Hello,

We assemble small machines at a row of benches, and people lose time walking parts across the hall. We would like a small line-following delivery cart to carry them, 20 a year. Our apprentices will repair the carts with hex keys, spanners and pliers.

Each cart carries one of our returnable totes: 335 x 335 mm, 103 mm high, 0.6 kg empty. Under it are four feet 11 mm high, with a cross of channels 45 mm wide between them. It must lift straight off by hand, and up to 2 kg of parts may lie anywhere in it. Please keep its underside at least 380 mm above the floor. With the tote on, the cart must pass under benches with 600 mm clear, be no longer than 400 mm, have nothing standing out past the tote's sides, and turn round on the spot in a 600 mm aisle. One person lifts it, so under 6 kg with the tote empty.

The route is blue floor tape 50 mm wide, on a smooth dry indoor floor with a 5% ramp. We need 0.2 m/s and three hours on a charge, from the 5 V USB-C chargers at our benches. It should play a tune as it comes, have a stop that anyone can hit, and let itself be pushed by hand when it is off.

Expect rough handling: a 100 N blow on the stop, an 80 N hand on whatever juts out in front, and a 200 N knock from below on anything that touches the floor.

We can pay about 1,500 euros a cart, and one-off costs have to be covered by the first year's twenty. We understand that you have a sheet-metal and machine shop, and the usual suppliers for castings, mouldings, printing, coating and electronics.

Regards

---

**What the loads come to**

The pieces, estimated one by one, add up to about 5.4 kg with the tote, so I plan and calculate with 5.4 kg empty and 7.4 kg loaded. The hardest pull is speeding up at 0.3 m/s² on the ramp. With an assumed 2 N of rolling drag, each wheel needs (7.4 × 9.81 × 0.05 + 2 + 7.4 × 0.3) × 0.05 / 2 = 0.196 N m.

**Decisions**

1. **Two driven wheels near the middle.** They steer by their difference in speed, and no steering gear is needed. The axle lies 20 mm ahead of the frame's centre, so the tote's rounded corners sweep a circle of 480 mm. With the axle under the front rail the circle grows to about 636 mm, too much for the aisle.

2. **A bolted frame of 20 x 20 slotted profile.** A welded tube frame has fewer pieces, but needs a fixture and fixes every bracket's place. Profile needs little machining beyond sawing, and apprentices can undo it with a hex key. Four posts 395 mm long and 18 rails make a frame 250 x 200 mm. The profile totals 4.9 m, or 2.2 kg at 0.445 kg/m. Bought inner connectors join the corners.

3. **Rests out to the tote's side walls.** The side rails end 100 mm from the centre line. Two kilograms lying at 140 mm would tip the tote off them: 2 × 40 beats 0.6 × 100. Four printed arms therefore reach out to 145 mm. Four stops with sloped flanks enter the channels underneath and centre the tote.

4. **A rear ball behind the frame, a sprung ball in front.**
   - With 2 kg at 130 mm ahead of centre, the front must carry (2 × 110 − 5.4 × 28) × 9.81 / 95 = about 7 N, so a front support is needed.
   - A fixed ball fails at the foot of the ramp. It sits 95 mm ahead of the axle and 1 mm clear of a level floor, and would lift the drive wheels about 2.5 mm.
   - The front ball therefore slides 6 mm, and the ramp takes 95 × 0.05 − 1 = 3.8 mm of it. Two long, soft springs press with 22 N at rest and 26 N fully home.
   - At the ramp's foot they push with 24.4 N, and the empty cart's wheels keep (53 × 157 − 24.4 × 280) / 185 = 8 N. With the rear ball under the rear rail less than 1 N would remain, against a steady push of 2 + 24.4 × 0.05 = 3.2 N. So the rear ball stands 40 mm behind the frame. The tyres must then grip with 3.2 / 8 = 0.4, which isn't shown; springs a tenth stronger would leave only 4.4 N, so their tolerance has to be worked out, and the empty cart tested there.
   - The rear ball carries unless the load lies far forward, so it is a 22 mm nylon one. In a knock its 3 mm steel bracket sees 200 × 38.5 / (34.5 × 3² / 6) = 149 MPa at the lower screw hole, against 235 MPa yield.

5. **The wheel runs on its own bearings.** Hung straight on a 4 mm gearhead shaft, a 26 mm wide wheel has its middle at least 15 mm out, and a 200 N knock gives 200 × 15 / 6.3 = 480 MPa. Instead, a turned housing holds two 12 x 24 x 6 bearings and reaches into the dished wheel. The wheel's middle is only 3.5 mm outside the outer bearing's. An Oldham coupling passes torque and no side load. Two dowels set the housing on its bracket and the bracket in the lowest rail's notch, which also lets the motor pass.

6. **Motors of 25 mm, 5 V, with 130:1 gearheads.** They are rated at 0.2 N m and 38 rpm; on 100 mm tyres that is 0.2 m/s. The margin over 0.196 N m is thin. Larger gear motors are mostly wound for 12 V, and would want another battery and charger.

7. **A USB power bank.** It brings its own protection and charges at 5 V, where a loose pack would need both designed in. Three hours at 8 W are 24 Wh; the bank holds 37 Wh. Its centre lies 52 mm behind the axle, against a load in the front of the tote.

8. **A camera and a small computer.** A row of reflection sensors is cheaper, but sees brightness and only the spot beneath it. The camera sees the tape's colour ahead of the wheels. It hangs under a 3 mm plate on its own rail, which has connectors above and below because the plate twists it. A hand on its tip gives 80 × 50 / (40 × 3² / 6) = 67 MPa at the rail's edge.

9. **A stop that needs no software.** The latching button and one pole of the lever switch lie in series with the motors' supply. A watchdog also halts the bridges if the computer stops pulsing. A relay parts the motors from the bridges whenever the cart is off, so pushing it feeds nothing back.
   - The button stands behind the tote, on a 3 mm plate with its own rail like the camera's. On the deck it would be about 80 mm inside the frame's side, where the posts and the tote hinder the hand.
   - A 100 N blow on the head's far edge gives 100 × 81 / (40 × 3² / 6) = 135 MPa at the rail's edge, against about 160 MPa yield.
   - It stands on the centre line. Behind a post the blow could tip the empty cart over the line from the rear ball to a wheel: 100 × 89 beats 53 × 96.

**Making twenty a year**

- Plates and brackets are laser-cut, in aluminium where weight counts and in steel for the castors. Each bent bracket has one bend, the camera yoke two.
- Wheels, covers, cases, stops and rests are printed in PA12 powder. A mould at, say, 3,000 euros would add 150 euros to every first-year cart. Printing allows deep counterbores and closed loops, and asks for walls of about 1.3 mm and up.
- Housing and hub are turned from bar, with the bearing seats cut together.
- Tyres are cut from rubber tube; 40 don't pay for a mould.
- Motors, castors, bearings, couplings, connectors, computer, camera, bank and switches are bought.

**Leads**

- One bank output feeds the computer, the other the motors. The switch breaks both.
- The stop loop has a three-way plug and the supply a two-way one, so they can't be swapped. The two motor plugs are alike and need labels.
- The camera's flat ribbon rises from the computer to the camera rail. Where leads pass through the deck, the shelf or the sounder's plate, grommets guard them.
- The stop button's two wires rise through the deck and are tied under the button's rail.

**Putting it together**

1. Slide nuts and connectors into each rail. Stand the posts and lower the bottom rails onto gauge blocks.
2. Fit bottom plate and bank, the middle rails, then the shelf with its driver board.
3. Build each drive aside: bearings, cover and hub in the housing, motor on the bracket. Join them at the coupling, and tighten its outer screw last, through holes in cover and housing. Bolt on drives and wheels.
4. Lower in the deck with its rails, lever switch and computer.
5. Add the remaining lower cross rails and the rails for camera and stop button, castors, camera, stop button, top rails, sounder and charging socket, then stops, rests and tote.

A motor can be changed without disturbing the bearings.

All screws have hex sockets. Cross-head ones at the computer and the camera would need a screwdriver, so these are M2.5 and M2 cap screws, the camera's in threads cut in its cradle.

**Against the brief**

| Target | Verdict |
|---|---|
| Tote underside at least 380 mm | met, 420 mm |
| Under 600 mm high | met, 523 mm |
| Up to 400 mm long | met, 385 mm |
| Nothing past the tote's sides | met; wheels end 10.5 mm inside |
| Turn in 600 mm | met, 480 mm |
| Under 6 kg | about 5.4 kg by estimate; to be weighed |
| 2 kg anywhere in the tote | it stays seated; driving to be tested |
| Tote lifts straight off | met |
| Follows 50 mm blue tape | to be tested |
| 0.2 m/s, 5% ramp | at the limit on ratings, with 0.199 m/s and 0.196 of 0.2 N m; the changes below must add less than 0.2 kg, as (7.6 × 9.81 × 0.05 + 2 + 7.6 × 0.3) × 0.05 / 2 = 0.2 N m; to be tested loaded, and empty at the ramp's foot |
| Three hours | about four by estimate, without brakes; for three hours, both together may draw 4 × 8 / 3 − 8 = 2.7 W; to be tested |
| 5 V USB-C charging | met |
| Tune | provided; to be tested |
| A stop that anyone can hit | met for reach; its head lies 195 − 11 − 167.5 = 16.5 mm clear behind the tote, open from above, from behind and from both sides; that the stopped cart holds on the ramp isn't shown, and needs the brakes in 1 below |
| Pushed by hand when off | relay provided, but the brakes to come need their hand release, see 1 below; effort through the gearheads to be tested |
| 100, 80 and 200 N | missed in part; the castors' ratings fall short of the 200 N knock, the front one's clearly (10 kg, 98 N), the rear one's barely (20 kg, 196 N); both plates and the rear bracket calculated, the drive wheels and their brackets still to be worked out, all to be tested; see 2 below |
| Repair with hex keys, spanners and pliers | met; the small screws have hex sockets too |
| 20 a year, 1,500 euros | not costed; pieces, labour and a twentieth of the one-off costs have to be added up before release; sawn profile, laser-cut sheet, prints and bought drives serve it |

Weak spots that stay open:

- Braking down the ramp with the load far forward can sink the cart's front until the castor meets its upper stop. It rises again on the level. Whether the camera keeps the tape in view meanwhile has to be worked out.
- Starting loaded against an edge of 2 mm or more may stall the motors. The buyer has to be asked whether the route has any, at the ramp's foot above all; if so, stronger motors are needed.
- Only the bank's own lamps show its charge; the buyer has to say if that will do.

**To be done next**

Neither of these changes is in the model that follows yet; both hold up its release.

1. There is no brake: gearhead friction should hold the cart on the level, but on the ramp that is untested, and the loaded cart pulls with 7.4 × 9.81 × 0.05 = 3.6 N against 2 N of drag. Both drive wheels need a brake that grips whenever the relay parts the motors, with a hand release for pushing; it costs weight and running time. Its kind, place and release have to be worked out; without counting on the drag, it must hold 3.6 × 0.05 / 2 = 0.09 N m a wheel.
2. Both castors must be rated at 200 / 9.81 = 20.4 kg or more; other heights would change their brackets. A larger ball in front also changes the travel there, which has to be worked out. A steel ball at the rear would run on the tape all day, which needs a trial.

design.py (build123d, millimetres) builds the pieces and their assembly, and ends with product, the parts list, where each made piece names the folder of its shop programs. Its other words: bodies: what moves as one, the first standing still; joins: how the copies of a body hold; joints: a tree, each at 0 in the pose drawn; holds_by: the pair that keeps a setting, or hand, or load; stops: copies that meet at the end of a range; rolls: how it runs on the floor; springs: their two ends; cables: drawn only; order: each copy with the way it comes from, and how far; show: about six seconds of the product at work; along: threaded on before the wire is fixed; prop: only held or worked on; in_place: wound, tied or threaded where it sits; carries: the load of its use; yearly: how many are made in a year; spec: the ratings, loads, sizes and flows of such a product; drives: what moves each axis; tools: tool points with their payload; tolerances: datums, sizes and fits that matter, by piece. Part 1 of 3:

FILE: design.py
"""Small line-following delivery cart: x along travel, camera in front, y to the left."""

import math

from build123d import *


# Profile 20 x 20, slot 6
PROFILE = 20
PROFILE_R = 1.5
SLOT = 6.2
LIP = 1.6
SLOT_DEPTH = 6.1
SLOT_ROOM = 12.4
SLOT_WEB = 1  # half a diagonal web, measured along a face
CORE = 4.2

# Frame
FRAME_L, FRAME_W = 250, 200
FRAME_LOW, FRAME_TOP = 25, 420
LOW_Z, MIDDLE_Z, DECK_RAIL_Z, CAMERA_RAIL_Z, BUTTON_RAIL_Z = FRAME_LOW + PROFILE / 2, 85, 150, 285, 340  # rail centres
TOP_Z = FRAME_TOP - PROFILE / 2  # rails under the tote
POST_L = FRAME_TOP - FRAME_LOW
POST_EDGE = 0.4  # both ends of a post lie open to the hand, and are chamfered all round
SIDE_L, CROSS_L = FRAME_L - 2 * PROFILE, FRAME_W - 2 * PROFILE
POST_X, POST_Y = (FRAME_L - PROFILE) / 2, (FRAME_W - PROFILE) / 2
NOTCH_W = 40  # the gear motor passes over the lowest side rail here, and the flanks locate the drive's dowels
CONNECTOR_LEG, CONNECTOR_SCREW, CONNECTOR_HEAD, CONNECTOR_NECK = 21, 15, 8.4, 5.9
SET_SCREW_L = 6
FRAME_WASHER = (10, 5.3, 1)  # ISO 7089 M5: on thin sheet it keeps the screw off the floor of the slot
NUT_L, NUT_W, NUT_T, NUT_RIB = 10, 5.8, 3.1, 1.3  # hammer nut for slot 6
M3_CLEAR, M4_CLEAR, M5_CLEAR = 3.4, 4.5, 5.5
THIN, THICK = 2, 3  # sheet thicknesses
CORNER_R = 3
BEND_R, LEG_R = 2, 3  # inside radii in thin and thick sheet

# Drive; lengths run outward from the side rail's outer face
AXLE_X = 20
TYRE_D, TREAD = 100, 4
WHEEL_D = TYRE_D - 2 * TREAD - 0.1  # with room for the bond
AXLE_Z = TYRE_D / 2
WHEEL_IN, WHEEL_OUT = 31, 57
WHEEL_WALL, WHEEL_PAD, WHEEL_PCD, WHEEL_SCREW_SEAT = 3.5, 60, 48, 52.6
WHEEL_HOLE, WHEEL_HOLE_DEPTH, WHEEL_RIB = 8, 3, 2.5
BRACKET_W, BRACKET_TOP, BRACKET_CUT = 84, 45, 14
BRACKET_HOLES = [(s * dx, z - AXLE_Z) for dx, z in ((36, LOW_Z), (22, MIDDLE_Z)) for s in (-1, 1)]
RAIL_PLAY = 2  # the upper holes are slots, and take up the rails' spacing
COVER_D, COVER_OUT, COVER_WALL, COVER_BOSS, COVER_SEAT = 66, 29.5, 2, 9, 10.5
FLANGE_D, FLANGE_OUT, FLANGE_PCD, BARREL_D, BARREL_OUT = 56, 8, 48, 32, 43.5  # bearing housing
BRACKET_SCREWS, COVER_SCREWS = (60, 180, 300), (0, 120, 240)  # angles on the housing's flange
DOWEL_D, DOWEL_L, DOWEL_SEAT, DOWEL_CLEAR = 3, 12, 2.98, 3.1  # ISO 2338 m6, pressed into the flange
DOWELS = [(s * ((NOTCH_W - DOWEL_D) / 2 - 0.1), -7.5) for s in (-1, 1)]  # through the bracket into the notch
COUNTERSINK, SUNK_HEAD = 7.2, 6.72  # ISO 10642 M3, sunk below the face that lies on the rails
MOTOR_D, GEARHEAD_L, CAN_L, ENCODER_L = 25, 21, 31, 10  # 25 mm gear motor on the bracket's back
MOTOR_BOSS, BOSS_CLEAR, MOTOR_HOLES = 7, 7.1, 17
SHAFT_D, SHAFT_FLAT, SHAFT_L, FLAT_L = 4, 0.5, 12, 8
COUPLING_D, COUPLING_IN, COUPLING_L, COUPLING_HUB = 16, 5.2, 18, 6  # Oldham coupling: it passes torque and no side load
TONGUE_W, TONGUE_H, DISC_BORE, DISC_PLAY = 3, 2.5, 7, 0.1
GRUBS_AT = (COUPLING_IN + COUPLING_HUB / 2, COUPLING_IN + COUPLING_L - COUPLING_HUB / 2)  # set screws on the two flats
GRUB_L, ACCESS_D = 5, 5  # the outer one is reached through cover and housing
BEARING_BORE, BEARING_D, BEARING_W, BEARING_RING = 12, 24, 6, 15.8  # two bearings 6901 to a wheel
BEARINGS_AT = (26, BARREL_OUT - BEARING_W)
GROOVE_D, GROOVE_W, CIRCLIP_T = 25.2, 1.3, 1.2  # DIN 472 for a 24 bore
GROOVES_AT = (BEARINGS_AT[0] + BEARING_W, BEARINGS_AT[1] - GROOVE_W)  # between the outer rings
AXLE_GROOVE_D, AXLE_GROOVE_W, AXLE_CLIP_T = 11.5, 1.1, 1  # DIN 471 for a 12 shaft
STUB_D, STUB_PLAY, STUB_IN, JOURNAL_IN, SHOULDER_D = 6, 0.02, 16.4, 23.7, 15  # the hub's axle
HUB_D, HUB_PILOT, HUB_IN, HUB_FACE, HUB_OUT = 58, 22, 44.5, 50, 52
LEAD_IN = 0.5

# Front ball castor: its bracket slides on two bushes, and two springs press it down to its stop
CASTOR_H, BALL_D, CASTOR_CUP = 15, 12, 18
CASTOR_HOLES, CASTOR_FLANGE, CASTOR_T = 31, 41, 3
CASTOR_LIFT = 1  # on a level floor the ball runs clear
FOOT_Z = CASTOR_H + CASTOR_LIFT
CASTOR_TRAVEL = FRAME_LOW - FOOT_Z - THICK  # until the foot meets the rail; the start of a 5% ramp takes 3.8 of these 6
LEG_W, LEG_H = 24, 79
GUIDE_D, GUIDE_BORE, GUIDE_FLANGE, GUIDE_T, GUIDE_PLAY, GUIDE_EDGE = 8, 5.3, 15, 1, 0.4, 0.2
GUIDE_L = 3 * GUIDE_T + THICK + GUIDE_PLAY  # flange, PTFE washer, leg, PTFE washer
LEG_X = FRAME_L / 2 + 2 * GUIDE_T
LEG_SLOT = GUIDE_D + GUIDE_PLAY
UPPER_SLOT = (MIDDLE_Z - FOOT_Z - CASTOR_TRAVEL - RAIL_PLAY / 2, MIDDLE_Z - FOOT_Z + RAIL_PLAY / 2)  # centres of its ends, over the foot
LOWER_SLOT_TOP, SLOT_IN_FOOT = LOW_Z - FOOT_Z - GUIDE_PLAY / 2, 4  # its top hangs on the bush and is the stop; it runs on through the bend
FOOT_L, FOOT_W, FOOT_NECK = 22, 42, 6
FOOT_X = POST_X - LEG_X  # the ball lies under the rail, in line with the springs
POCKET_D, POCKET_DEPTH = 10, 12.4  # the springs' seats in the rail, just past its core hole
# The preload keeps the bracket on its stop: 2 kg at the tote's front wall ask 9 N standing, 15 N braking and 19 N down a 5% slope.
# The rate is low, so that the drive wheels of the empty cart keep 8 N at the start of that ramp.
SPRING_D, SPRING_WIRE, SPRING_COILS, SPRING_FREE = 9.4, 0.7, 10, 47.5  # the pair presses 22 N, and 26 N fully home
SPRING_L = CASTOR_TRAVEL + POCKET_DEPTH

REAR_BALL_D, REAR_CUP, REAR_H, REAR_LIP, STEM_D, STEM_L = 22, 36, 29.5, 22, 8, 20
REAR_REACH, REAR_FOOT, STEM_CLEAR = 40, 52, 8.5  # from the rails' outer face; the long base leaves the drive wheels their load
REAR_LEG_W, REAR_LEG_H = 40, DECK_RAIL_Z + PROFILE / 2 - REAR_H
REAR_HOLES = [z - REAR_H for z in (MIDDLE_Z, DECK_RAIL_Z)]

# Bottom plate and power bank: both are centred behind the axle, against a load in the front of the tote
PLATE_L, PLATE_X, PLATE_SCREW_X = 170, -18, 70
WINDOW_L, WINDOW_W, WINDOW_Y = 130, 30, 60
BANK_L, BANK_W, BANK_H, BANK_X, BANK_PORTS = 142, 68, 16, -32, 20
BANK_FRONT, BANK_Z = BANK_X + BANK_L / 2, FRAME_LOW + BANK_H / 2
STRAP_W, STRAP_T, STRAP_X = 12, 1.5, (-72, -4)
USB_A = dict(shell=(12, 4.5, 12), grip=(16, 8, 28))  # USB-A plug: width, height, length
USB_C = dict(shell=(8.25, 2.4, 6.65), grip=(12, 6.4, 22))  # USB-C plug
PLUG_GRIP = 0.04  # how tight a socket holds its plug

# Driver board on its shelf
BOARD_L, BOARD_T, BOARD_ENDS = 48, 1.6, (-46, 70)  # its left end lies under the deck
BOARD_X, BOARD_Y, BOARD_MARGIN = -79, -16, 4
BOARD_HOLES = [(s * (BOARD_L / 2 - BOARD_MARGIN), y) for s in (-1, 1) for y in (BOARD_ENDS[0] + BOARD_MARGIN, BOARD_ENDS[1] - BOARD_MARGIN)]
SHELF_Z, SHELF_SCREW_X, BOARD_STANDOFF = MIDDLE_Z + PROFILE / 2, -70, 25
BOARD_Z = SHELF_Z + THIN + BOARD_STANDOFF
SHELF_HOLE = (-3, -66)  # the way for the motors' supply lead
MOTOR_HEADER, POWER_HEADER = (13.9, 7.6, 4.8), (7.4, 11.5, 6.1)  # JST PH 6 and XH 2: width, depth, height
LOOP_HEADER, LOOP_PINS = (9.9, 11.5, 6.1), 5  # JST XH 3, wired on its outer ways: the stop loop and the supply can't be swapped
SOUNDER_HEADER, SIGNAL_HEADER = (5.9, 7.6, 4.8), (15.9, 6.5, 5)  # JST PH 2 and PHD 14
PLUG_OUT = 2.5
HEADER_MOUTHS = {"J1": (-3, -46, -90), "J2": (24, -30.5, 0), "J3": (24, -8, 0), "J4": (24, 26, 0), "J6": (9, -46, -90)}  # x, y, heading
SIGNAL_AT = (-18, -7)

# Deck, switches and computer
DECK_TOP = DECK_RAIL_Z - PROFILE / 2
DECK_END, DECK_SIDE, DECK_STEP_X, DECK_STEP_Y, TAB_W = 104, 76, -55, 0, 24
DECK_TABS = [(DECK_STEP_X + TAB_W / 2, -1), (DECK_END - TAB_W / 2, -1), (TAB_W / 2 - DECK_END, 1), (DECK_END - TAB_W / 2, 1)]  # x and side
DECK_HOLE_AT = (-40, -44)  # the charging lead goes down here
STOP_HOLE_AT = (-17.5, -22.5)  # the stop button's wires come up here
BUTTON_X, BUTTON_D, BUTTON_TRAVEL = -195, 19, 2.5  # behind the tote, and on the centre line, so that a blow can't tip the cart
BUTTON_ARM_L, BUTTON_ARM_Z = 105, BUTTON_RAIL_Z + PROFILE / 2
BEZEL_H, HEAD_D, HEAD_GAP, HEAD_H = 2, 22, 3, 3.5  # the mushroom head latches before it meets the bezel
TOGGLE_AT, TOGGLE_D, TOGGLE_PIVOT, TOGGLE_TILT = (13, -51), 12, 7.8, 13
TOGGLE_TAGS, TOGGLE_POLES = (-9.5, 0), (-5.25, 5.25)  # one pole for the computer, one for the motors
CASE_X, CASE_Y, CASE_L, CASE_W, CASE_H, CASE_WALL = -48, 30, 96, 66, 32, 2
CASE_FOOT, CASE_FOOT_D, CARD_WINDOW = 12, 9, (20, 14)  # the feet lift the memory card over the rear rail
COMPUTER_L, COMPUTER_W, COMPUTER_T, COMPUTER_STANDOFF = 85, 56, 1.4, 10
COMPUTER_HOLES = [(x, y) for x in (-39, 19) for y in (-24.5, 24.5)]  # 58 x 49, M2.5
COMPUTER_UP = CASE_WALL + COMPUTER_STANDOFF + COMPUTER_T  # the board's top over the case's underside
USB_PORT, USB_PORT_Y = (17.5, 13.2, 15.6), (-19, -1)
NETWORK_PORT, NETWORK_PORT_Y = (21.3, 16, 13.6), 17.75
PORT_FRONT, PORT_ROOM, INLET_X, INLET_FACE, INLET_H = 45, 1, -31.3, -29, 3.2
VIDEO_PORT, VIDEO_PORT_X, VIDEO_PLUG_W = (7.5, 6.5, 3), (-16.5, -3), 11.5  # micro-HDMI
AUDIO_PORT, AUDIO_X, AUDIO_D, AUDIO_OUT = (12.5, 7, 6), 11.5, 6, 2.5
HEADER_PITCH, HEADER_PIN, KEY_PIN = 2.54, 0.64, 26  # pin 26 is clipped off before the board goes in; the loom's socket is blanked there
HEADER_PINS = [(((n - 1) // 2 - 9.5) * HEADER_PITCH, (0.5 - n % 2) * HEADER_PITCH) for n in range(1, 41) if n != KEY_PIN]
PROCESSOR_AT, PIN_HEADER_AT, RIBBON_SOCKET_AT = (-13, 4.5), (-10, 24.5), (4, -16.5)

# Camera
ARM_L, ARM_W, ARM_HOLES = 70, 40, 24
ARM_Z = CAMERA_RAIL_Z + PROFILE / 2
CAMERA_X, YOKE_DROP, YOKE_L, YOKE_END_R = 154, 18, 34, 7
CAMERA_Z = ARM_Z - YOKE_DROP
CAMERA_TILT, TILT_RANGE, CLAMP_R = 20, 45, 9.5  # forward from straight down; the clamp screws run in arc slots
SLOT_SHORT = 1.2  # degrees that a screw's play adds at each end of its slot
CRADLE_W, CRADLE_T, CRADLE_DROP, EAR_D, EAR_T = ARM_W - 2 * THIN, 3, 7, 10, 5
CAMERA_DROP, CAMERA_HOLES = 11, [(x, y) for x in (0, 12.5) for y in (-10.5, 10.5)]  # 21 x 12.5
CAMERA_REAR, CAMERA_BOARD = -9.5, (24, 25, 1)
CLINCH_HOLE, CAMERA_THREAD = 4.2, 2  # for M3 clinch nuts, and M2 threads cut in nylon
RIBBON_WAYS = 15
WAVE_WASHER = (7, 3.2, 0.5)  # DIN 137 M3, keeps the tilt clamp tight

# Sounder, charging socket, tapes and ties
SOUNDER_X, SOUNDER_Z, SOUNDER_W, SOUNDER_R, SOUNDER_H, SOUNDER_WALL = -67, 131, 62, 6, 15, 2
SOUNDER_FACE, SOUNDER_CROWN, SOUNDER_MOUTH, SOUNDER_SCREWS, SOUNDER_SEAT = 56, 1.5, 12, 51, 11.5
SOUNDER_T, SOUNDER_BOLTS, SOUNDER_LEAD = 5, 26, -12  # the plate is thick enough for 1.5 d of M3 thread
GROMMET_HOLE, GROMMET_BORE, GROMMET_BARB, GROMMET_NOSE = 16, 14, 0.4, 3  # a USB-C plug passes, 12.4 across its corners
SPEAKER_D, SPEAKER_H, SPEAKER_RIM = 40, 5.5, 12
HOLDER_X, HOLDER_W, HOLDER_WALL = -6, 14, 1.5
SOCKET_L, SOCKET_W, SOCKET_H, SOCKET_REAR = 26, 12, 6.4, -14
TAPE_W, TAPE_T, TAPE_X = 28, 0.2, (40, 66)
RAIL_STRAP_X, TIE_X, TIE_W, TIE_T, TIE_TAIL = 66, -66, 4.8, 1.3, 28
LEAD_D, SUPPLY_D, CORE_D, WIRE_D = 3, 3.5, 2, 1.6

# Tote TP331 and what it holds
TOTE_W, TOTE_H, TOTE_R, TOTE_WALL, TOTE_RIM = 335, 103, 28, 2, 3
TOTE_MOUTH, TOTE_FLOOR_W, TOTE_INNER_R = 306, 302, 14
TOTE_FOOT, TOTE_FOOT_W, TOTE_CHANNEL = 11, 296, 45
TOTE_RIB_X, TOTE_RIB_Y, TOTE_GRIP = 116, 112, 12
LINER_W, LINER_T = 300, 5
LINER_Z = FRAME_TOP + TOTE_FOOT + TOTE_WALL
STOP_L, STOP_H, STOP_LEAD, STOP_WALL = TOTE_CHANNEL - 1, 10.5, 9.5, 2  # keys in the channels under the tote; their ramps catch it 10 aside
REST_X, REST_W, REST_L, REST_TIP, REST_RIB = 85, 24, 45, 2, 4  # arms under the ribs of the tote's feet, out to its side walls
PIN_D, PIN_L = 10, 45
PINS = [(25, 74, -32), (65, 106, 36), (63, 32, -47), (84, 30, 72)]  # x, y, heading

UP = (Align.CENTER, Align.CENTER, Align.MIN)
DOWN = (Align.CENTER, Align.CENTER, Align.MAX)
SIDES = (-1, 1)


def polar(diameter, angles):
    return [(diameter / 2 * math.cos(math.radians(a)), diameter / 2 * math.sin(math.radians(a))) for a in angles]


WHEEL_HOLES = polar(WHEEL_PCD, range(0, 360, 60))


def half_section(points):
    """A turned outline of (radius, z) corners, ready to revolve about z."""
    with BuildSketch(Plane.XZ) as outline:
        with BuildLine():
            Polyline(*points, close=True)
        make_face()
    return outline.sketch


# ---------------------------------------------------------------- frame

def profile_section():
    half, floor = PROFILE / 2, PROFILE / 2 - SLOT_DEPTH
    flank = [(half + 1, SLOT / 2), (half - LIP, SLOT / 2), (half - LIP, SLOT_ROOM / 2), (SLOT_ROOM / 2 + SLOT_WEB, SLOT_ROOM / 2), (floor, floor - SLOT_WEB)]
    with BuildSketch() as section:
        RectangleRounded(PROFILE, PROFILE, PROFILE_R)
        with PolarLocations(0, 4):
            Polygon(*flank, *[(x, -y) for x, y in reversed(flank)], align=None, mode=Mode.SUBTRACT)
        Circle(CORE / 2, mode=Mode.SUBTRACT)
    return section.sketch


def make_post():
    with BuildPart() as post:
        extrude(profile_section(), POST_L / 2, both=True)
        chamfer([edge for end in post.faces().filter_by(Axis.Z) for edge in end.outer_wire().edges()], POST_EDGE)
    return post.part


def make_side_rail():
    with BuildPart() as rail:
        extrude(Plane.YZ * profile_section(), SIDE_L / 2, both=True)
    return rail.part


def make_cross_rail():
    with BuildPart() as rail:
        extrude(Plane.YZ * profile_section(), CROSS_L / 2, both=True)
    return rail.part


def make_axle_rail():
    with BuildPart() as rail:
        extrude(Plane.YZ * profile_section(), SIDE_L / 2, both=True)
        with Locations((AXLE_X, 0, 0)):
            Box(NOTCH_W, PROFILE, PROFILE, align=UP, mode=Mode.SUBTRACT)
    return rail.part


def make_castor_rail():
    with BuildPart() as rail:
        extrude(Plane.YZ * profile_section(), CROSS_L / 2, both=True)
        with Locations((0, 0, -PROFILE / 2)), GridLocations(CASTOR_HOLES, 0, 2, 1):
            Cylinder(POCKET_D / 2, POCKET_DEPTH, align=UP, mode=Mode.SUBTRACT)
    return rail.part


def make_corner_connector():
    """Lies in the slots of a rail (along x) and a post (along z); the origin is their inside corner."""
    back = LIP + NUT_T
    with BuildPart() as connector:
        for front, width, gap in ((-0.1, CONNECTOR_NECK, -back), (-LIP, CONNECTOR_HEAD, 0.2)):
            with Locations((gap, 0, front)):
                Box(CONNECTOR_LEG - gap, width, back + front, align=(Align.MIN, Align.CENTER, Align.MAX))
            with Locations((front, 0, -back)):
                Box(back + front, width, CONNECTOR_LEG + back, align=(Align.MAX, Align.CENTER, Align.MIN))
        for along, across in ((Axis.X, Axis.Z), (Axis.Z, Axis.X)):  # both tips are tapered, and find their slots
            chamfer(connector.edges().group_by(along)[-1].filter_by(across), LEAD_IN)
        with Locations((CONNECTOR_SCREW, 0, 0), Location((0, 0, CONNECTOR_SCREW), (0, 90, 0))):
            Cylinder(2, back, align=DOWN, mode=Mode.SUBTRACT)
    return connector.part


def make_hammer_nut():
    with BuildPart() as nut:
        with BuildSketch():
            Rectangle(NUT_W, NUT_L)
        extrude(amount=-NUT_T)
        chamfer(nut.edges().filter_by(Axis.X).group_by(Axis.Z)[0], 1)
        Box(NUT_W, NUT_W, NUT_RIB, align=UP)
        Cylinder(2.5, 4 * NUT_T, mode=Mode.SUBTRACT)
    return nut.part


def make_bottom_plate():
    with BuildPart() as plate:
        with BuildSketch():
            RectangleRounded(PLATE_L, FRAME_W - 2, CORNER_R)
            with GridLocations(2 * PLATE_SCREW_X, 2 * POST_Y, 2, 2):
                Circle(M5_CLEAR / 2, mode=Mode.SUBTRACT)
            with GridLocations(0, 2 * WINDOW_Y, 1, 2):
                RectangleRounded(WINDOW_L, WINDOW_W, 10, mode=Mode.SUBTRACT)
            with Locations(*[(x - PLATE_X, s * (BANK_W + STRAP_T) / 2) for x in STRAP_X for s in SIDES]):
                SlotOverall(STRAP_W + 4, 3, mode=Mode.SUBTRACT)
        extrude(amount=THIN)
    return plate.part


def make_driver_shelf():
    with BuildPart() as shelf:
        with BuildSketch():
            RectangleRounded(BOARD_L, FRAME_W - 2, CORNER_R)
            with Locations(*[(SHELF_SCREW_X - BOARD_X, s * POST_Y) for s in SIDES]):
                Circle(M5_CLEAR / 2, mode=Mode.SUBTRACT)
            with Locations(*[(x, y + BOARD_Y) for x, y in BOARD_HOLES]):
                Circle(M3_CLEAR / 2, mode=Mode.SUBTRACT)
            with Locations(SHELF_HOLE):
                Circle(GROMMET_HOLE / 2, mode=Mode.SUBTRACT)
        extrude(amount=THIN)
    return shelf.part


def make_deck():
    with BuildPart() as deck:
        with BuildSketch() as plan:
            Rectangle(2 * DECK_END, 2 * DECK_SIDE)
            with Locations((DECK_STEP_X, DECK_STEP_Y)):
                Rectangle(FRAME_L, FRAME_W, align=Align.MAX, mode=Mode.SUBTRACT)
            with Locations(*[(x, s * (POST_Y - PROFILE / 2)) for x, s in DECK_TABS]):
                Rectangle(TAB_W, 2 * PROFILE - 2)
            fillet(plan.vertices(), 1.5)
            with Locations(*[(x, s * POST_Y) for x, s in DECK_TABS]):
                Circle(M5_CLEAR / 2, mode=Mode.SUBTRACT)
            with Locations(*[(CASE_X + x, CASE_Y + y) for x, y in COMPUTER_HOLES]):
                Circle(1.5, mode=Mode.SUBTRACT)
            for at, d in ((STOP_HOLE_AT, GROMMET_HOLE), (TOGGLE_AT, TOGGLE_D + 0.3), (DECK_HOLE_AT, GROMMET_HOLE)):
                with Locations(at):
                    Circle(d / 2, mode=Mode.SUBTRACT)
        extrude(amount=THIN)
    return deck.part


# ---------------------------------------------------------------- drive

def make_motor_bracket():
    low = FRAME_LOW - AXLE_Z
    with BuildPart() as bracket:
        with BuildSketch() as plan:
            with Locations((0, low)):
                Rectangle(BRACKET_W, BRACKET_TOP - low, align=(Align.CENTER, Align.MIN))
            chamfer(plan.vertices().group_by(Axis.Y)[-1], BRACKET_CUT)
            fillet(plan.vertices(), CORNER_R)
            Circle(COVER_D / 2)
            with Locations(*BRACKET_HOLES[:2]):
                Circle(M5_CLEAR / 2, mode=Mode.SUBTRACT)
            with Locations(*BRACKET_HOLES[2:]):
                SlotCenterToCenter(RAIL_PLAY, M5_CLEAR, rotation=90, mode=Mode.SUBTRACT)
            Circle(BOSS_CLEAR / 2, mode=Mode.SUBTRACT)
            with GridLocations(MOTOR_HOLES, 0, 2, 1):
                Circle(M3_CLEAR / 2, mode=Mode.SUBTRACT)
            with Locations(*DOWELS):
                Circle(DOWEL_CLEAR / 2, mode=Mode.SUBTRACT)
        extrude(amount=THICK)
        with Locations(*[Location(at, (180, 0, 0)) for at in polar(FLANGE_PCD, BRACKET_SCREWS)]):
            CounterSinkHole(M3_CLEAR / 2, COUNTERSINK / 2, counter_sink_angle=90)
    return bracket.part


def make_bearing_housing():
    c, seat = LEAD_IN, BEARING_D / 2
    with BuildPart() as housing:
        revolve(half_section([
            (seat + c, THICK), (FLANGE_D / 2, THICK), (FLANGE_D / 2, FLANGE_OUT), (BARREL_D / 2, FLANGE_OUT),
            (BARREL_D / 2, BARREL_OUT - c), (BARREL_D / 2 - c, BARREL_OUT), (seat + c, BARREL_OUT), (seat, BARREL_OUT - c), (seat, THICK + c)]), Axis.Z)
        with Locations(*[(0, 0, z) for z in GROOVES_AT]):
            Cylinder(GROOVE_D / 2, GROOVE_W, align=UP, mode=Mode.SUBTRACT)
        with Locations(*polar(FLANGE_PCD, BRACKET_SCREWS + COVER_SCREWS)):
            Cylinder(1.5, FLANGE_OUT, align=UP, mode=Mode.SUBTRACT)
        with Locations(*DOWELS):
            Cylinder(DOWEL_SEAT / 2, FLANGE_OUT, align=UP, mode=Mode.SUBTRACT)
        with Locations(Location((0, 0, GRUBS_AT[1]), (-90, 0, 0))):
            Cylinder(ACCESS_D / 2, BARREL_D, align=UP, mode=Mode.SUBTRACT)
    return housing.part


def make_motor_cover():
    rim = THICK + 0.4  # the bosses seat, the rim stays just clear
    with BuildPart() as cover:
        with Locations((0, 0, rim)):
            Cylinder(COVER_D / 2, COVER_OUT - rim, align=UP)
        fillet(cover.edges().sort_by(Axis.Z)[-1], COVER_WALL)
        Cylinder(COVER_D / 2 - COVER_WALL, COVER_OUT - COVER_WALL, align=UP, mode=Mode.SUBTRACT)
        Cylinder(BARREL_D / 2 + 0.4, COVER_OUT, align=UP, mode=Mode.SUBTRACT)
        with Locations(*[(x, y, COVER_OUT) for x, y in polar(FLANGE_PCD, COVER_SCREWS)]):
            Cylinder(COVER_BOSS / 2, COVER_OUT - FLANGE_OUT, align=DOWN)
            CounterBoreHole(1.8, 3.2, COVER_OUT - COVER_SEAT)
        with Locations(Location((0, 0, GRUBS_AT[1]), (-90, 0, 0))):
            Cylinder(ACCESS_D / 2 + 0.5, COVER_D, align=UP, mode=Mode.SUBTRACT)  # the key reaches the set screw from above
    return cover.part


def make_gear_motor():
    with BuildPart() as motor:
        Cylinder(MOTOR_D / 2, GEARHEAD_L, align=DOWN)
        Cylinder(MOTOR_D / 2 - 0.3, GEARHEAD_L + CAN_L, align=DOWN)
        Cylinder(MOTOR_BOSS / 2 - 0.025, 2.5, align=UP)
        with Locations((0, 0, -GEARHEAD_L - CAN_L)):
            Cylinder(4, 2, align=DOWN)  # rear bearing
            with Locations((0, 0, -2)):
                Cylinder(MOTOR_D / 2 - 0.5, 1.6, align=DOWN)  # encoder board
                Cylinder(5, ENCODER_L - 4, align=DOWN)  # magnet cap
                with Locations((0, 8, 0)):
                    Box(14, 4.5, ENCODER_L - 2, align=DOWN)  # keyed six-way plug
        with GridLocations(MOTOR_HOLES, 0, 2, 1):
            Cylinder(1.5, 4, align=DOWN, mode=Mode.SUBTRACT)
        Cylinder(SHAFT_D / 2 + 0.02, 12, mode=Mode.SUBTRACT)
    return motor.part


def make_motor_shaft():
    with BuildPart() as shaft:
        with Locations((0, 0, SHAFT_L)):
            Cylinder(SHAFT_D / 2 - 0.01, SHAFT_L + 5.9, align=DOWN)
        chamfer(shaft.edges().sort_by(Axis.Z)[-1], 0.3)
        with Locations((0, SHAFT_D / 2 - SHAFT_FLAT, SHAFT_L)):
            Box(SHAFT_D, SHAFT_D, FLAT_L, align=(Align.CENTER, Align.MIN, Align.MAX), mode=Mode.SUBTRACT)
    return shaft.part


def make_coupling_hub(bore, turn):
    """The back lies at z = 0; the set screw stands on +y, and the tongue is turned from x."""
    with BuildPart() as hub:
        Cylinder(COUPLING_D / 2, COUPLING_HUB + TONGUE_H, align=UP)
        with Locations(Location((0, 0, COUPLING_HUB), (0, 0, turn))), GridLocations(0, COUPLING_D + TONGUE_W, 1, 2):
            Box(2 * COUPLING_D, COUPLING_D, TONGUE_H, align=UP, mode=Mode.SUBTRACT)
        Hole(bore / 2)
        with Locations(Location((0, 0, COUPLING_HUB / 2), (-90, 0, 0))):
            Cylinder(1.5, COUPLING_D, align=UP, mode=Mode.SUBTRACT)
    return hub.part


def make_coupling_disc():
    half = COUPLING_L / 2 - COUPLING_HUB - DISC_PLAY
    with BuildPart() as disc:
        Cylinder(COUPLING_D / 2, 2 * half)
        Hole(DISC_BORE / 2)
        with Locations((0, 0, -half), Location((0, 0, half), (0, 0, 90))):
            Box(COUPLING_D, TONGUE_W, 2 * TONGUE_H, mode=Mode.SUBTRACT)
    return disc.part


def make_hub():
    """Hub and axle in one: the stub for the coupling, the journal of both bearings, and the wheel's flange."""
    c, stub, journal = LEAD_IN, (STUB_D - STUB_PLAY) / 2, BEARING_BORE / 2
    with BuildPart() as hub:
        revolve(half_section([
            (0, STUB_IN), (stub - c, STUB_IN), (stub, STUB_IN + c), (stub, JOURNAL_IN), (journal - c / 2, JOURNAL_IN), (journal, JOURNAL_IN + c / 2),
            (journal, BEARINGS_AT[0] - AXLE_GROOVE_W), (AXLE_GROOVE_D / 2, BEARINGS_AT[0] - AXLE_GROOVE_W), (AXLE_GROOVE_D / 2, BEARINGS_AT[0]), (journal, BEARINGS_AT[0]),
            (journal, BARREL_OUT), (SHOULDER_D / 2, BARREL_OUT), (SHOULDER_D / 2, HUB_IN), (HUB_D / 2, HUB_IN), (HUB_D / 2, HUB_FACE - c),
            (HUB_D / 2 - c, HUB_FACE), (HUB_PILOT / 2, HUB_FACE), (HUB_PILOT / 2, HUB_OUT - c), (HUB_PILOT / 2 - c, HUB_OUT), (0, HUB_OUT)]), Axis.Z)
        with Locations((0, STUB_D / 2 - SHAFT_FLAT, COUPLING_IN + COUPLING_L)):
            Box(STUB_D, STUB_D, COUPLING_L, align=(Align.CENTER, Align.MIN, Align.MAX), mode=Mode.SUBTRACT)
        with Locations(*WHEEL_HOLES):
            Cylinder(2, HUB_OUT, align=UP, mode=Mode.SUBTRACT)
    return hub.part


def make_wheel():
    rim, web, pilot, recess, floor = WHEEL_D / 2, WHEEL_OUT - WHEEL_WALL, HUB_PILOT / 2 + 0.15, HUB_OUT + 0.4, WHEEL_OUT - WHEEL_HOLE_DEPTH
    with BuildPart() as wheel:
        revolve(half_section([
            (WHEEL_HOLE / 2, WHEEL_OUT), (rim - LEAD_IN, WHEEL_OUT), (rim, WHEEL_OUT - LEAD_IN), (rim, WHEEL_IN + LEAD_IN), (rim - LEAD_IN, WHEEL_IN),
            (rim - WHEEL_WALL, WHEEL_IN), (rim - WHEEL_WALL, web), (WHEEL_PAD / 2, web), (WHEEL_PAD / 2, HUB_FACE),
            (pilot + LEAD_IN, HUB_FACE), (pilot, HUB_FACE + LEAD_IN), (pilot, recess), (0, recess), (0, floor), (WHEEL_HOLE / 2, floor)]), Axis.Z)
        with BuildSketch(Plane.XY.offset(web)):
            with PolarLocations((rim + WHEEL_PAD / 2 - WHEEL_WALL) / 2, 6, 30):
                Rectangle(rim - WHEEL_PAD / 2, WHEEL_RIB)
        extrude(amount=HUB_FACE - web)
        with Locations(*[(x, y, WHEEL_OUT) for x, y in WHEEL_HOLES]):
            CounterBoreHole(M4_CLEAR / 2, WHEEL_HOLE / 2, WHEEL_OUT - WHEEL_SCREW_SEAT)
    return wheel.part


def make_tyre():
    with BuildPart() as tyre:
        Cylinder(TYRE_D / 2, WHEEL_OUT - WHEEL_IN)  # square shoulders, as cut from tube
        Hole(TYRE_D / 2 - TREAD)
    return tyre.part


def make_ring(outside, bore, width, edge=0):
    with BuildPart() as ring:
        Cylinder(outside / 2, width, align=UP)
        Hole(bore / 2)
        if edge:
            chamfer(ring.edges().filter_by(GeomType.CIRCLE), edge)
    return ring.part


def make_circlip():
    with BuildPart() as clip:
        with BuildSketch():
            Circle(GROOVE_D / 2)
            with Locations((0, -0.5)):
                Circle(GROOVE_D / 2 - 2.1, mode=Mode.SUBTRACT)
            with Locations(*polar(GROOVE_D - 4.6, (244, 296))):
                Circle(2.1)
                Circle(1, mode=Mode.SUBTRACT)
            Rectangle(5.2, GROOVE_D, align=(Align.CENTER, Align.MAX), mode=Mode.SUBTRACT)
        extrude(amount=CIRCLIP_T)
    return clip.part


def make_axle_clip():
    with BuildPart() as clip:
        with BuildSketch():
            with Locations((0, 0.35)):
                Circle(AXLE_GROOVE_D / 2 + 1.45)
            with Locations(*polar(AXLE_GROOVE_D + 3.2, (243, 297))):
                Circle(1.7)
                Circle(0.85, mode=Mode.SUBTRACT)
            Circle(AXLE_GROOVE_D / 2, mode=Mode.SUBTRACT)
            Rectangle(3.4, AXLE_GROOVE_D, align=(Align.CENTER, Align.MAX), mode=Mode.SUBTRACT)
        extrude(amount=AXLE_CLIP_T)
    return clip.part


# ---------------------------------------------------------------- castors

def bent_angle(foot, leg):
    """The side view of a strip whose leg stands on x = 0 to THICK, and whose foot runs to -x."""
    with BuildSketch(Plane.XZ) as side:
        Polygon((-foot, 0), (THICK, 0), (THICK, leg), (0, leg), (0, THICK), (-foot, THICK), align=None)
        fillet(side.vertices().sort_by_distance((THICK, 0))[0], LEG_R + THICK)
        fillet(side.vertices().sort_by_distance((0, THICK))[0], LEG_R)
    return side.sketch


def make_castor_bracket():
    """The leg's inner face lies at x = 0; the castor hangs under the foot at z = 0."""
    with BuildPart() as bracket:
        extrude(bent_angle(FOOT_NECK, LEG_H), LEG_W / 2, both=True)
        fillet(bracket.edges().filter_by(Axis.X).group_by(Axis.Z)[-1], CORNER_R)
        with BuildSketch():
            with Locations((-(FOOT_L + FOOT_NECK) / 2, 0)):
                RectangleRounded(FOOT_L - FOOT_NECK, FOOT_W, CORNER_R)
            with Locations(*[(FOOT_X, s * CASTOR_HOLES / 2) for s in SIDES]):
                Circle(1.5, mode=Mode.SUBTRACT)
        extrude(amount=THICK)
        with BuildSketch(Plane.YZ.offset(THICK)):
            SlotCenterPoint((0, sum(UPPER_SLOT) / 2), (0, UPPER_SLOT[1]), LEG_SLOT)
            SlotCenterPoint((0, 0), (0, LOWER_SLOT_TOP), LEG_SLOT)
        extrude(amount=-THICK - SLOT_IN_FOOT, mode=Mode.SUBTRACT)
        with Locations((-SLOT_IN_FOOT, 0, 0)):
            Hole(LEG_SLOT / 2)
    return bracket.part


def make_guide_bush():
    """The flange lies on the rail at z = 0; the screw clamps the bush, and leaves the leg free."""
    with BuildPart() as bush:
        Cylinder(GUIDE_FLANGE / 2, GUIDE_T, align=UP)
        Cylinder(GUIDE_D / 2, GUIDE_L, align=UP)
        chamfer(bush.edges().sort_by(Axis.Z)[-1], GUIDE_EDGE)
        Hole(GUIDE_BORE / 2)
    return bush.part


def make_castor_spring():
    return make_ring(SPRING_D, SPRING_D - 2 * SPRING_WIRE, SPRING_L)


def make_rear_castor_bracket():
    """The leg lies on the rails at x = THICK; the castor hangs under the foot at z = 0."""
    with BuildPart() as bracket:
        extrude(bent_angle(REAR_FOOT - THICK, REAR_LEG_H), REAR_LEG_W / 2, both=True)
        fillet(bracket.edges().filter_by(Axis.X).group_by(Axis.Z)[-1], CORNER_R)
        fillet(bracket.edges().filter_by(Axis.Z).group_by(Axis.X)[0], CORNER_R)
        with Locations((THICK - REAR_REACH, 0, 0)):
            Hole(STEM_CLEAR / 2)
        with BuildSketch(Plane.YZ):
            with Locations((0, REAR_HOLES[0])):
                Circle(M5_CLEAR / 2)
            with Locations((0, REAR_HOLES[1])):
                SlotCenterToCenter(RAIL_PLAY, M5_CLEAR, rotation=90)
        extrude(amount=THICK, mode=Mode.SUBTRACT)
    return bracket.part


def make_rear_castor_housing():
    middle = REAR_BALL_D / 2 - REAR_H
    with BuildPart() as housing:
        Cylinder(REAR_CUP / 2, -middle, align=DOWN)
        fillet(housing.edges().sort_by(Axis.Z)[-1], 4)
        with Locations((0, 0, middle)):
            Cone(REAR_BALL_D / 2 + 0.5, REAR_CUP / 2, REAR_LIP + middle, align=DOWN)
            Sphere(REAR_BALL_D / 2 + 0.1, mode=Mode.SUBTRACT)
        Cylinder(STEM_D / 2, STEM_L, align=UP)
        chamfer(housing.edges().sort_by(Axis.Z)[-1], 0.8)
    return housing.part


def make_rear_castor_ball():
    with BuildPart() as ball:
        with Locations((0, 0, REAR_BALL_D / 2 - REAR_H)):
            Sphere(REAR_BALL_D / 2)
    return ball.part


def make_lock_nut():
    with BuildPart() as nut:
        with BuildSketch():
            RegularPolygon(6.5, 6, major_radius=False)
        extrude(amount=6.8)
        with Locations((0, 0, 6.8)):
            Cone(6.1, 5.2, 2.4, align=UP)
        Hole(STEM_D / 2)
    return nut.part


def make_castor_housing():
    with BuildPart() as housing:
        Cylinder(CASTOR_CUP / 2, CASTOR_H - BALL_D / 4, align=DOWN)
        fillet(housing.edges().sort_by(Axis.Z)[0], BALL_D / 4)
        with BuildSketch():
            SlotOverall(CASTOR_FLANGE, CASTOR_CUP + 1, rotation=90)
            with GridLocations(0, CASTOR_HOLES, 1, 2):
                Circle(M3_CLEAR / 2, mode=Mode.SUBTRACT)
        extrude(amount=-CASTOR_T)
        with Locations((0, 0, BALL_D / 2 - CASTOR_H)):
            Sphere(BALL_D / 2 + 0.05, mode=Mode.SUBTRACT)
    return housing.part


def make_castor_ball():
    with BuildPart() as ball:
        Sphere(BALL_D / 2)
    return ball.part


# ---------------------------------------------------------------- camera

def make_camera_plate():
    with BuildPart() as plate:
        with BuildSketch():
            with Locations(((ARM_L - PROFILE) / 2, 0)):
                RectangleRounded(ARM_L, ARM_W, THIN)
            with GridLocations(0, ARM_HOLES, 1, 2):
                Circle(M5_CLEAR / 2, mode=Mode.SUBTRACT)
            with Locations((CAMERA_X - POST_X, 0)), GridLocations(ARM_HOLES, ARM_HOLES, 2, 2):
                Circle(M3_CLEAR / 2, mode=Mode.SUBTRACT)
        extrude(amount=THICK)
    return plate.part


def make_camera_yoke():
    """A U whose back lies at z = 0; the tilt axis runs through its legs."""
    depth = YOKE_DROP + YOKE_END_R
    with BuildPart() as yoke:
        Box(YOKE_L, ARM_W, depth, align=DOWN)
        fillet(yoke.edges().filter_by(Axis.X).group_by(Axis.Z)[-1], BEND_R + THIN)
        fillet(yoke.edges().filter_by(Axis.Y).group_by(Axis.Z)[0], YOKE_END_R)
        with BuildSketch(Plane.YZ):
            with Locations((0, -THIN - depth)):
                RectangleRounded(CRADLE_W, 2 * depth, BEND_R)
        extrude(amount=YOKE_L, both=True, mode=Mode.SUBTRACT)
        with GridLocations(ARM_HOLES, ARM_HOLES, 2, 2):
            Cylinder(CLINCH_HOLE / 2, THIN, align=DOWN, mode=Mode.SUBTRACT)
        with BuildSketch(Plane.XZ):
            with Locations((0, -YOKE_DROP)):
                Circle(M3_CLEAR / 2)
                SlotArc(Edge.make_circle(CLAMP_R, start_angle=SLOT_SHORT, end_angle=TILT_RANGE - SLOT_SHORT), M3_CLEAR)
        extrude(amount=ARM_W, both=True, mode=Mode.SUBTRACT)
    return yoke.part


def make_camera_cradle():
    """The origin lies on the tilt axis; the camera looks along -z."""
    with BuildPart() as cradle:
        with Locations((-EAR_D / 2, 0, -CRADLE_DROP)):
            Box(21, CRADLE_W - 2 * EAR_T, CRADLE_T, align=(Align.MIN, Align.CENTER, Align.MIN))
        for s in SIDES:
            cheek = Plane.XZ.offset(s * CRADLE_W / 2)
            with BuildSketch(cheek):
                with Locations((CLAMP_R / 2, 0)):
                    SlotCenterToCenter(CLAMP_R, EAR_D)
                    Rectangle(CLAMP_R + EAR_D, CRADLE_DROP, align=(Align.CENTER, Align.MAX))
                with Locations((0, 0), (CLAMP_R, 0)):
                    Circle(2, mode=Mode.SUBTRACT)  # for M3 heat-set inserts
            extrude(amount=-s * EAR_T)
        with Locations(*[(x, y, -CAMERA_DROP) for x, y in CAMERA_HOLES]):
            Cylinder(2.4, CAMERA_DROP - CRADLE_DROP, align=UP)
            Cylinder(CAMERA_THREAD / 2, CAMERA_DROP - CRADLE_DROP + CRADLE_T, align=UP, mode=Mode.SUBTRACT)
    return cradle.part


def make_camera_board():
    with BuildPart() as board:
        with Locations((CAMERA_REAR, 0, -CAMERA_DROP)):
            Box(*CAMERA_BOARD, align=(Align.MIN, Align.CENTER, Align.MAX))
            Box(5.5, 21, 2.5, align=(Align.MIN, Align.CENTER, Align.MIN))  # ribbon socket
        with Locations(*CAMERA_HOLES):
            Hole(1.1)
    return board.part


def make_camera_lens():
    with BuildPart() as lens:
        Box(8.5, 8.5, 3, align=DOWN)
        Cylinder(3.6, 5, align=DOWN)
        with Locations((0, 0, -5)):
            Cone(1.8, 1, 0.8, align=UP, mode=Mode.SUBTRACT)
    return lens.part


# ---------------------------------------------------------------- electrics

def make_driver_board():
    with BuildPart() as board:
        with BuildSketch():
            with Locations((0, BOARD_ENDS[0])):
                RectangleRounded(BOARD_L, BOARD_ENDS[1] - BOARD_ENDS[0], THIN, align=(Align.CENTER, Align.MIN))
            with Locations(*BOARD_HOLES):
                Circle(1.6, mode=Mode.SUBTRACT)
        extrude(amount=BOARD_T)
    return board.part


def plug_section(width, height):
    """A plug's outline, with the rib that keys it."""
    with BuildSketch(Plane.YZ) as section:
        Rectangle(width - 1.2, height - 1.6)
        Rectangle(1.6, height / 2 - 0.3, align=(Align.CENTER, Align.MIN))
    return section.sketch


def make_header(width, depth, height):
    """The mouth lies at x = 0 and faces +x."""
    with BuildPart() as header:
        Box(depth, width, height, align=(Align.MAX, Align.CENTER, Align.CENTER))
        extrude(plug_section(width - PLUG_GRIP, height), -4.5, mode=Mode.SUBTRACT)
    return header.part


def make_plug(width, depth, height):
    with BuildPart() as plug:
        extrude(plug_section(width, height), -4.5)
        extrude(plug_section(width, height), PLUG_OUT)
    return plug.part


def make_computer_case():
    with BuildPart() as case:
        with BuildSketch():
            RectangleRounded(CASE_L, CASE_W, 4)
        extrude(amount=CASE_H)
        offset(amount=-CASE_WALL, openings=case.faces().sort_by(Axis.Z)[-1])
        with Locations(*COMPUTER_HOLES):
            Cylinder(CASE_FOOT_D / 2, CASE_FOOT, align=DOWN)
            Hole(1.5)
        with Locations((PIN_HEADER_AT[0], CASE_W / 2, 0)):  # a rib keeps the loom's socket from going on one row out
            Box(20, (CASE_W - COMPUTER_W) / 2 - 0.6, COMPUTER_UP + 12, align=(Align.CENTER, Align.MAX, Align.MIN))
        through = 2 * CASE_WALL + 1
        ports = [(USB_PORT, y) for y in USB_PORT_Y] + [(NETWORK_PORT, NETWORK_PORT_Y)]
        for (_, width, height), y in ports:
            with Locations((CASE_L / 2, y, COMPUTER_UP + height / 2)):
                Box(through, width + 2 * PORT_ROOM, height + 2 * PORT_ROOM, mode=Mode.SUBTRACT)
        for x, width in [(INLET_X, USB_C["grip"][0] + PORT_ROOM), *[(x, VIDEO_PLUG_W) for x in VIDEO_PORT_X]]:
            with Locations((x, -CASE_W / 2, COMPUTER_UP + INLET_H / 2)):
                Box(width, through, USB_C["grip"][1] + PORT_ROOM, mode=Mode.SUBTRACT)
        with Locations(Location((AUDIO_X, -CASE_W / 2, COMPUTER_UP + AUDIO_D / 2), (90, 0, 0))):
            Cylinder(AUDIO_D / 2 + PORT_ROOM, through, mode=Mode.SUBTRACT)
        with Locations((-CASE_L / 2, 0, COMPUTER_UP)):
            Box(through, *CARD_WINDOW, mode=Mode.SUBTRACT)
    return case.part


def make_computer_board():
    with BuildPart() as board:
        with BuildSketch():
            RectangleRounded(COMPUTER_L, COMPUTER_W, 3)
            with Locations(*COMPUTER_HOLES):
                Circle(1.375, mode=Mode.SUBTRACT)
        extrude(amount=-COMPUTER_T)
        with Locations((-COMPUTER_L / 2 + 5.5, 0, -COMPUTER_T)):
            Box(15, 11, 1.4, align=DOWN)  # memory card in its holder
    return board.part


def make_block(length, width, height):
    with BuildPart() as block:
        Box(length, width, height, align=UP)
    return block.part


def make_port(size, mouth, levels):
    """A socket shell whose mouths open at x = 0."""
    with BuildPart() as port:
        Box(*size, align=(Align.MAX, Align.CENTER, Align.MIN))
        with Locations(*[(0, 0, z) for z in levels]):
            Box(mouth[2], mouth[0], mouth[1] - PLUG_GRIP, align=(Align.MAX, Align.CENTER, Align.CENTER), mode=Mode.SUBTRACT)
    return port.part


def make_audio_port():
    """The board's edge lies at x = 0; the nose stands out along +x."""
    with BuildPart() as port:
        Box(*AUDIO_PORT, align=(Align.MAX, Align.CENTER, Align.MIN))
        with Locations(Location((AUDIO_OUT, 0, AUDIO_D / 2), (0, 90, 0))):
            Cylinder(AUDIO_D / 2 - 0.05, AUDIO_OUT, align=DOWN)
            Hole(1.8, 14)
    return port.part


def make_pin_header():
    with BuildPart() as header:
        Box(20 * HEADER_PITCH, 5, 2.5, align=UP)
        with Locations(*HEADER_PINS):
            Box(HEADER_PIN, HEADER_PIN, 8.5, align=UP)
    return header.part


def make_pin_socket():
    with BuildPart() as socket:
        Box(20 * HEADER_PITCH, 5, 14, align=UP)
        with Locations(*HEADER_PINS):
            Box(HEADER_PIN, HEADER_PIN - PLUG_GRIP, 6.5, align=UP, mode=Mode.SUBTRACT)
    return socket.part


def make_usb_plug(shell, grip):
    """The grip lies along +x; the shell enters the socket along -x."""
    with BuildPart() as plug:
        with BuildSketch(Plane.YZ):
            RectangleRounded(grip[0], grip[1], 2)
        extrude(amount=grip[2])
        Box(shell[2], shell[0], shell[1], align=(Align.MAX, Align.CENTER, Align.CENTER))
    return plug.part


def make_power_bank():
    with BuildPart() as bank:
        with BuildSketch(Plane.YZ):
            RectangleRounded(BANK_W, BANK_H, 5)
        extrude(amount=BANK_L)
        for y, plug in ((-BANK_PORTS, USB_A), (0, USB_C), (BANK_PORTS, USB_A)):
            width, height, length = plug["shell"]
            with Locations((0, y, 0)):
                Box(length, width, height - PLUG_GRIP, align=(Align.MIN, Align.CENTER, Align.CENTER), mode=Mode.SUBTRACT)
    return bank.part


def make_strap(width, height, band, thickness):
    """A closed band round a section of width (y) by height (z)."""
    with BuildPart() as strap:
        with BuildSketch(Plane.YZ):
            RectangleRounded(width + 2 * thickness, height + 2 * thickness, thickness + 0.3)
            RectangleRounded(width, height, 0.3, mode=Mode.SUBTRACT)
        extrude(amount=band / 2, both=True)
    return strap.part


def make_cable_tie():
    with BuildPart() as tie:
        add(make_strap(PROFILE, PROFILE + LEAD_D, TIE_W, TIE_T))
        with Locations((0, 0, (PROFILE + LEAD_D) / 2)):
            Box(TIE_W + 3, 6, 6, align=UP)
            Box(TIE_W, TIE_T, TIE_TAIL, align=UP)
    return tie.part


def make_tape():
    with BuildPart() as tape:
        with BuildSketch(Plane.YZ):
            RectangleRounded(PROFILE + 2 * TAPE_T, PROFILE + 2 * TAPE_T, PROFILE_R + TAPE_T)
            RectangleRounded(PROFILE, PROFILE, PROFILE_R, mode=Mode.SUBTRACT)
        extrude(amount=TAPE_W / 2, both=True)
    return tape.part


def make_stop_plate():
    """The rail's middle lies at x = 0; the plate reaches out along +x."""
    with BuildPart() as plate:
        with BuildSketch():
            with Locations(((BUTTON_ARM_L - PROFILE) / 2, 0)):
                RectangleRounded(BUTTON_ARM_L, ARM_W, CORNER_R)
            with GridLocations(0, ARM_HOLES, 1, 2):
                Circle(M5_CLEAR / 2, mode=Mode.SUBTRACT)
            with Locations((-BUTTON_X - POST_X, 0)):
                Circle((BUTTON_D + 0.3) / 2, mode=Mode.SUBTRACT)
        extrude(amount=THICK)
    return plate.part


def make_button_body():
    with BuildPart() as body:
        Cone(11, 9.5, BEZEL_H, align=UP)
        Cylinder(BUTTON_D / 2, 16, align=DOWN)
        Cylinder(8.5, 30, align=DOWN)
        with Locations((-4.75, 0, -30), (4.75, 0, -30)):
            Box(0.5, 2.8, 7, align=DOWN)
        with Locations((0, 0, BEZEL_H)):
            Cylinder(7.3, 6 + BUTTON_TRAVEL, align=DOWN, mode=Mode.SUBTRACT)
    return body.part


def make_button_cap():
    """The head's underside lies at z = 0."""
    with BuildPart() as cap:
        Cylinder(HEAD_D / 2, HEAD_H, align=UP)
        fillet(cap.edges().sort_by(Axis.Z)[-1], 2.5)
        Cylinder(7.25, HEAD_GAP + 6, align=DOWN)
    return cap.part


def make_toggle_body():
    with BuildPart() as body:
        Box(29, 19, 20, align=DOWN)
        Cylinder(TOGGLE_D / 2, 12, align=UP)
        with Locations(*[(x, y, -20) for x in TOGGLE_TAGS for y in TOGGLE_POLES]):
            Box(0.8, 6.3, 8, align=DOWN)
        with Locations((0, 0, TOGGLE_PIVOT)):
            Sphere(3.55, mode=Mode.SUBTRACT)
            Cone(2.6, 3.6, 12 - TOGGLE_PIVOT, align=UP, mode=Mode.SUBTRACT)
    return body.part


def make_toggle_lever():
    with BuildPart() as lever:
        Sphere(3.5)
        Cone(2, 3, 21.5, align=UP)
        fillet(lever.edges().sort_by(Axis.Z)[-1], 2)
    return lever.part

def make_hexagon(across, bore, height, depth=None):
    with BuildPart() as hexagon:
        with BuildSketch():
            RegularPolygon(across / 2, 6, major_radius=False, rotation=30)
        extrude(amount=height)
        with Locations((0, 0, 0), (0, 0, height)):
            Cylinder(bore / 2, 2 * (depth or height), mode=Mode.SUBTRACT)
    return hexagon.part


def make_sounder_plate():
    with BuildPart() as plate:
        with BuildSketch():
            RectangleRounded(SOUNDER_W, SOUNDER_W, SOUNDER_R)
            with GridLocations(SOUNDER_SCREWS, SOUNDER_SCREWS, 2, 2):
                Circle(1.5, mode=Mode.SUBTRACT)
            with Locations(*[(s * SOUNDER_BOLTS / 2, DECK_RAIL_Z - SOUNDER_Z) for s in SIDES]):
                Circle(M5_CLEAR / 2, mode=Mode.SUBTRACT)
            with Locations((0, SOUNDER_LEAD)):
                Circle(GROMMET_HOLE / 2, mode=Mode.SUBTRACT)
        extrude(amount=SOUNDER_T)
    return plate.part


def make_sounder_case():
    inside = SOUNDER_H - SOUNDER_WALL
    with BuildPart() as case:
        with BuildSketch():
            RectangleRounded(SOUNDER_W, SOUNDER_W, SOUNDER_R)
        extrude(amount=SOUNDER_H)
        with Locations((0, 0, SOUNDER_H)):
            Cone(SOUNDER_FACE / 2, SOUNDER_FACE / 2 - SOUNDER_CROWN, SOUNDER_CROWN, align=UP)
        with BuildSketch():
            Rectangle(SOUNDER_W - 2 * SOUNDER_WALL, SOUNDER_W - 2 * SOUNDER_WALL)
            with GridLocations(SOUNDER_SCREWS + 2, SOUNDER_SCREWS + 2, 2, 2):
                RectangleRounded(12, 12, 4, mode=Mode.SUBTRACT)
        extrude(amount=inside, mode=Mode.SUBTRACT)
        with Locations((0, 0, inside)):
            Cylinder(SPEAKER_D / 2 + SOUNDER_WALL, 3.5, align=DOWN)  # the speaker's seat
        Cylinder(SPEAKER_D / 2 + 0.2, SPEAKER_RIM, align=UP, mode=Mode.SUBTRACT)
        Cylinder(SPEAKER_D / 2 - 2.6, inside + SOUNDER_CROWN, align=UP, mode=Mode.SUBTRACT)
        Hole(SOUNDER_MOUTH / 2)
        with Locations((0, 0, SOUNDER_H)), GridLocations(SOUNDER_SCREWS, SOUNDER_SCREWS, 2, 2):
            CounterBoreHole(1.8, 3.2, SOUNDER_H - SOUNDER_SEAT)
    return case.part


def make_grommet(panel):
    """The flange lies on the panel at z = 0; the barbs of its four fingers catch behind it."""
    neck, tip = GROMMET_HOLE / 2 - 0.05, -panel - GROMMET_NOSE
    with BuildPart() as grommet:
        revolve(half_section([
            (GROMMET_BORE / 2, 1.5), (neck + 1, 1.5), (neck + 1, 0), (neck, 0), (neck, -panel - 0.2),
            (neck + GROMMET_BARB, -panel - 0.2), (neck - 0.3, tip), (GROMMET_BORE / 2, tip)]), Axis.Z)
        with PolarLocations(0, 2, angular_range=180):
            Box(2 * GROMMET_HOLE, 2, -tip, align=DOWN, mode=Mode.SUBTRACT)
    return grommet.part


def make_speaker():
    with BuildPart() as speaker:
        revolve(half_section([(0, -0.8), (7, -1.8), (17.4, -0.7), (17.4, 0), (SPEAKER_D / 2, 0), (SPEAKER_D / 2, -1.5), (16.3, -3), (8.5, -3), (8.5, -SPEAKER_H), (0, -SPEAKER_H)]), Axis.Z)
        with Locations((0, SOUNDER_LEAD, -3)):
            Box(10, 4, 1, align=DOWN)  # solder pads
    return speaker.part


def make_socket_holder():
    """Hooks over the rail's outer top edge, which runs along x through the origin."""
    top = SOCKET_H + 2 * HOLDER_WALL
    with BuildPart() as holder:
        with BuildSketch(Plane.YZ) as side:
            Polygon((-THICK, 2 - PROFILE), (0, 2 - PROFILE), (0, 0), (PROFILE - 2, 0), (PROFILE - 2, top), (-THICK, top), align=None)
            fillet(side.vertices().group_by(Axis.Y)[-1], HOLDER_WALL)
            with Locations((PROFILE / 2, top / 2)):
                RectangleRounded(SOCKET_W + 0.3, SOCKET_H + 0.3, 2, mode=Mode.SUBTRACT)
        extrude(amount=HOLDER_W / 2, both=True)
        with Locations(Location((0, 0, -PROFILE / 2), (90, 0, 0))):
            Hole(M5_CLEAR / 2)
    return holder.part


def make_charging_socket():
    with BuildPart() as socket:
        with BuildSketch(Plane.YZ):
            RectangleRounded(SOCKET_W, SOCKET_H, 2)
        extrude(amount=SOCKET_L)
        with BuildSketch(Plane.YZ):
            SlotOverall(8.34, 2.56)  # USB-C receptacle
        extrude(amount=6.2, mode=Mode.SUBTRACT)
    return socket.part
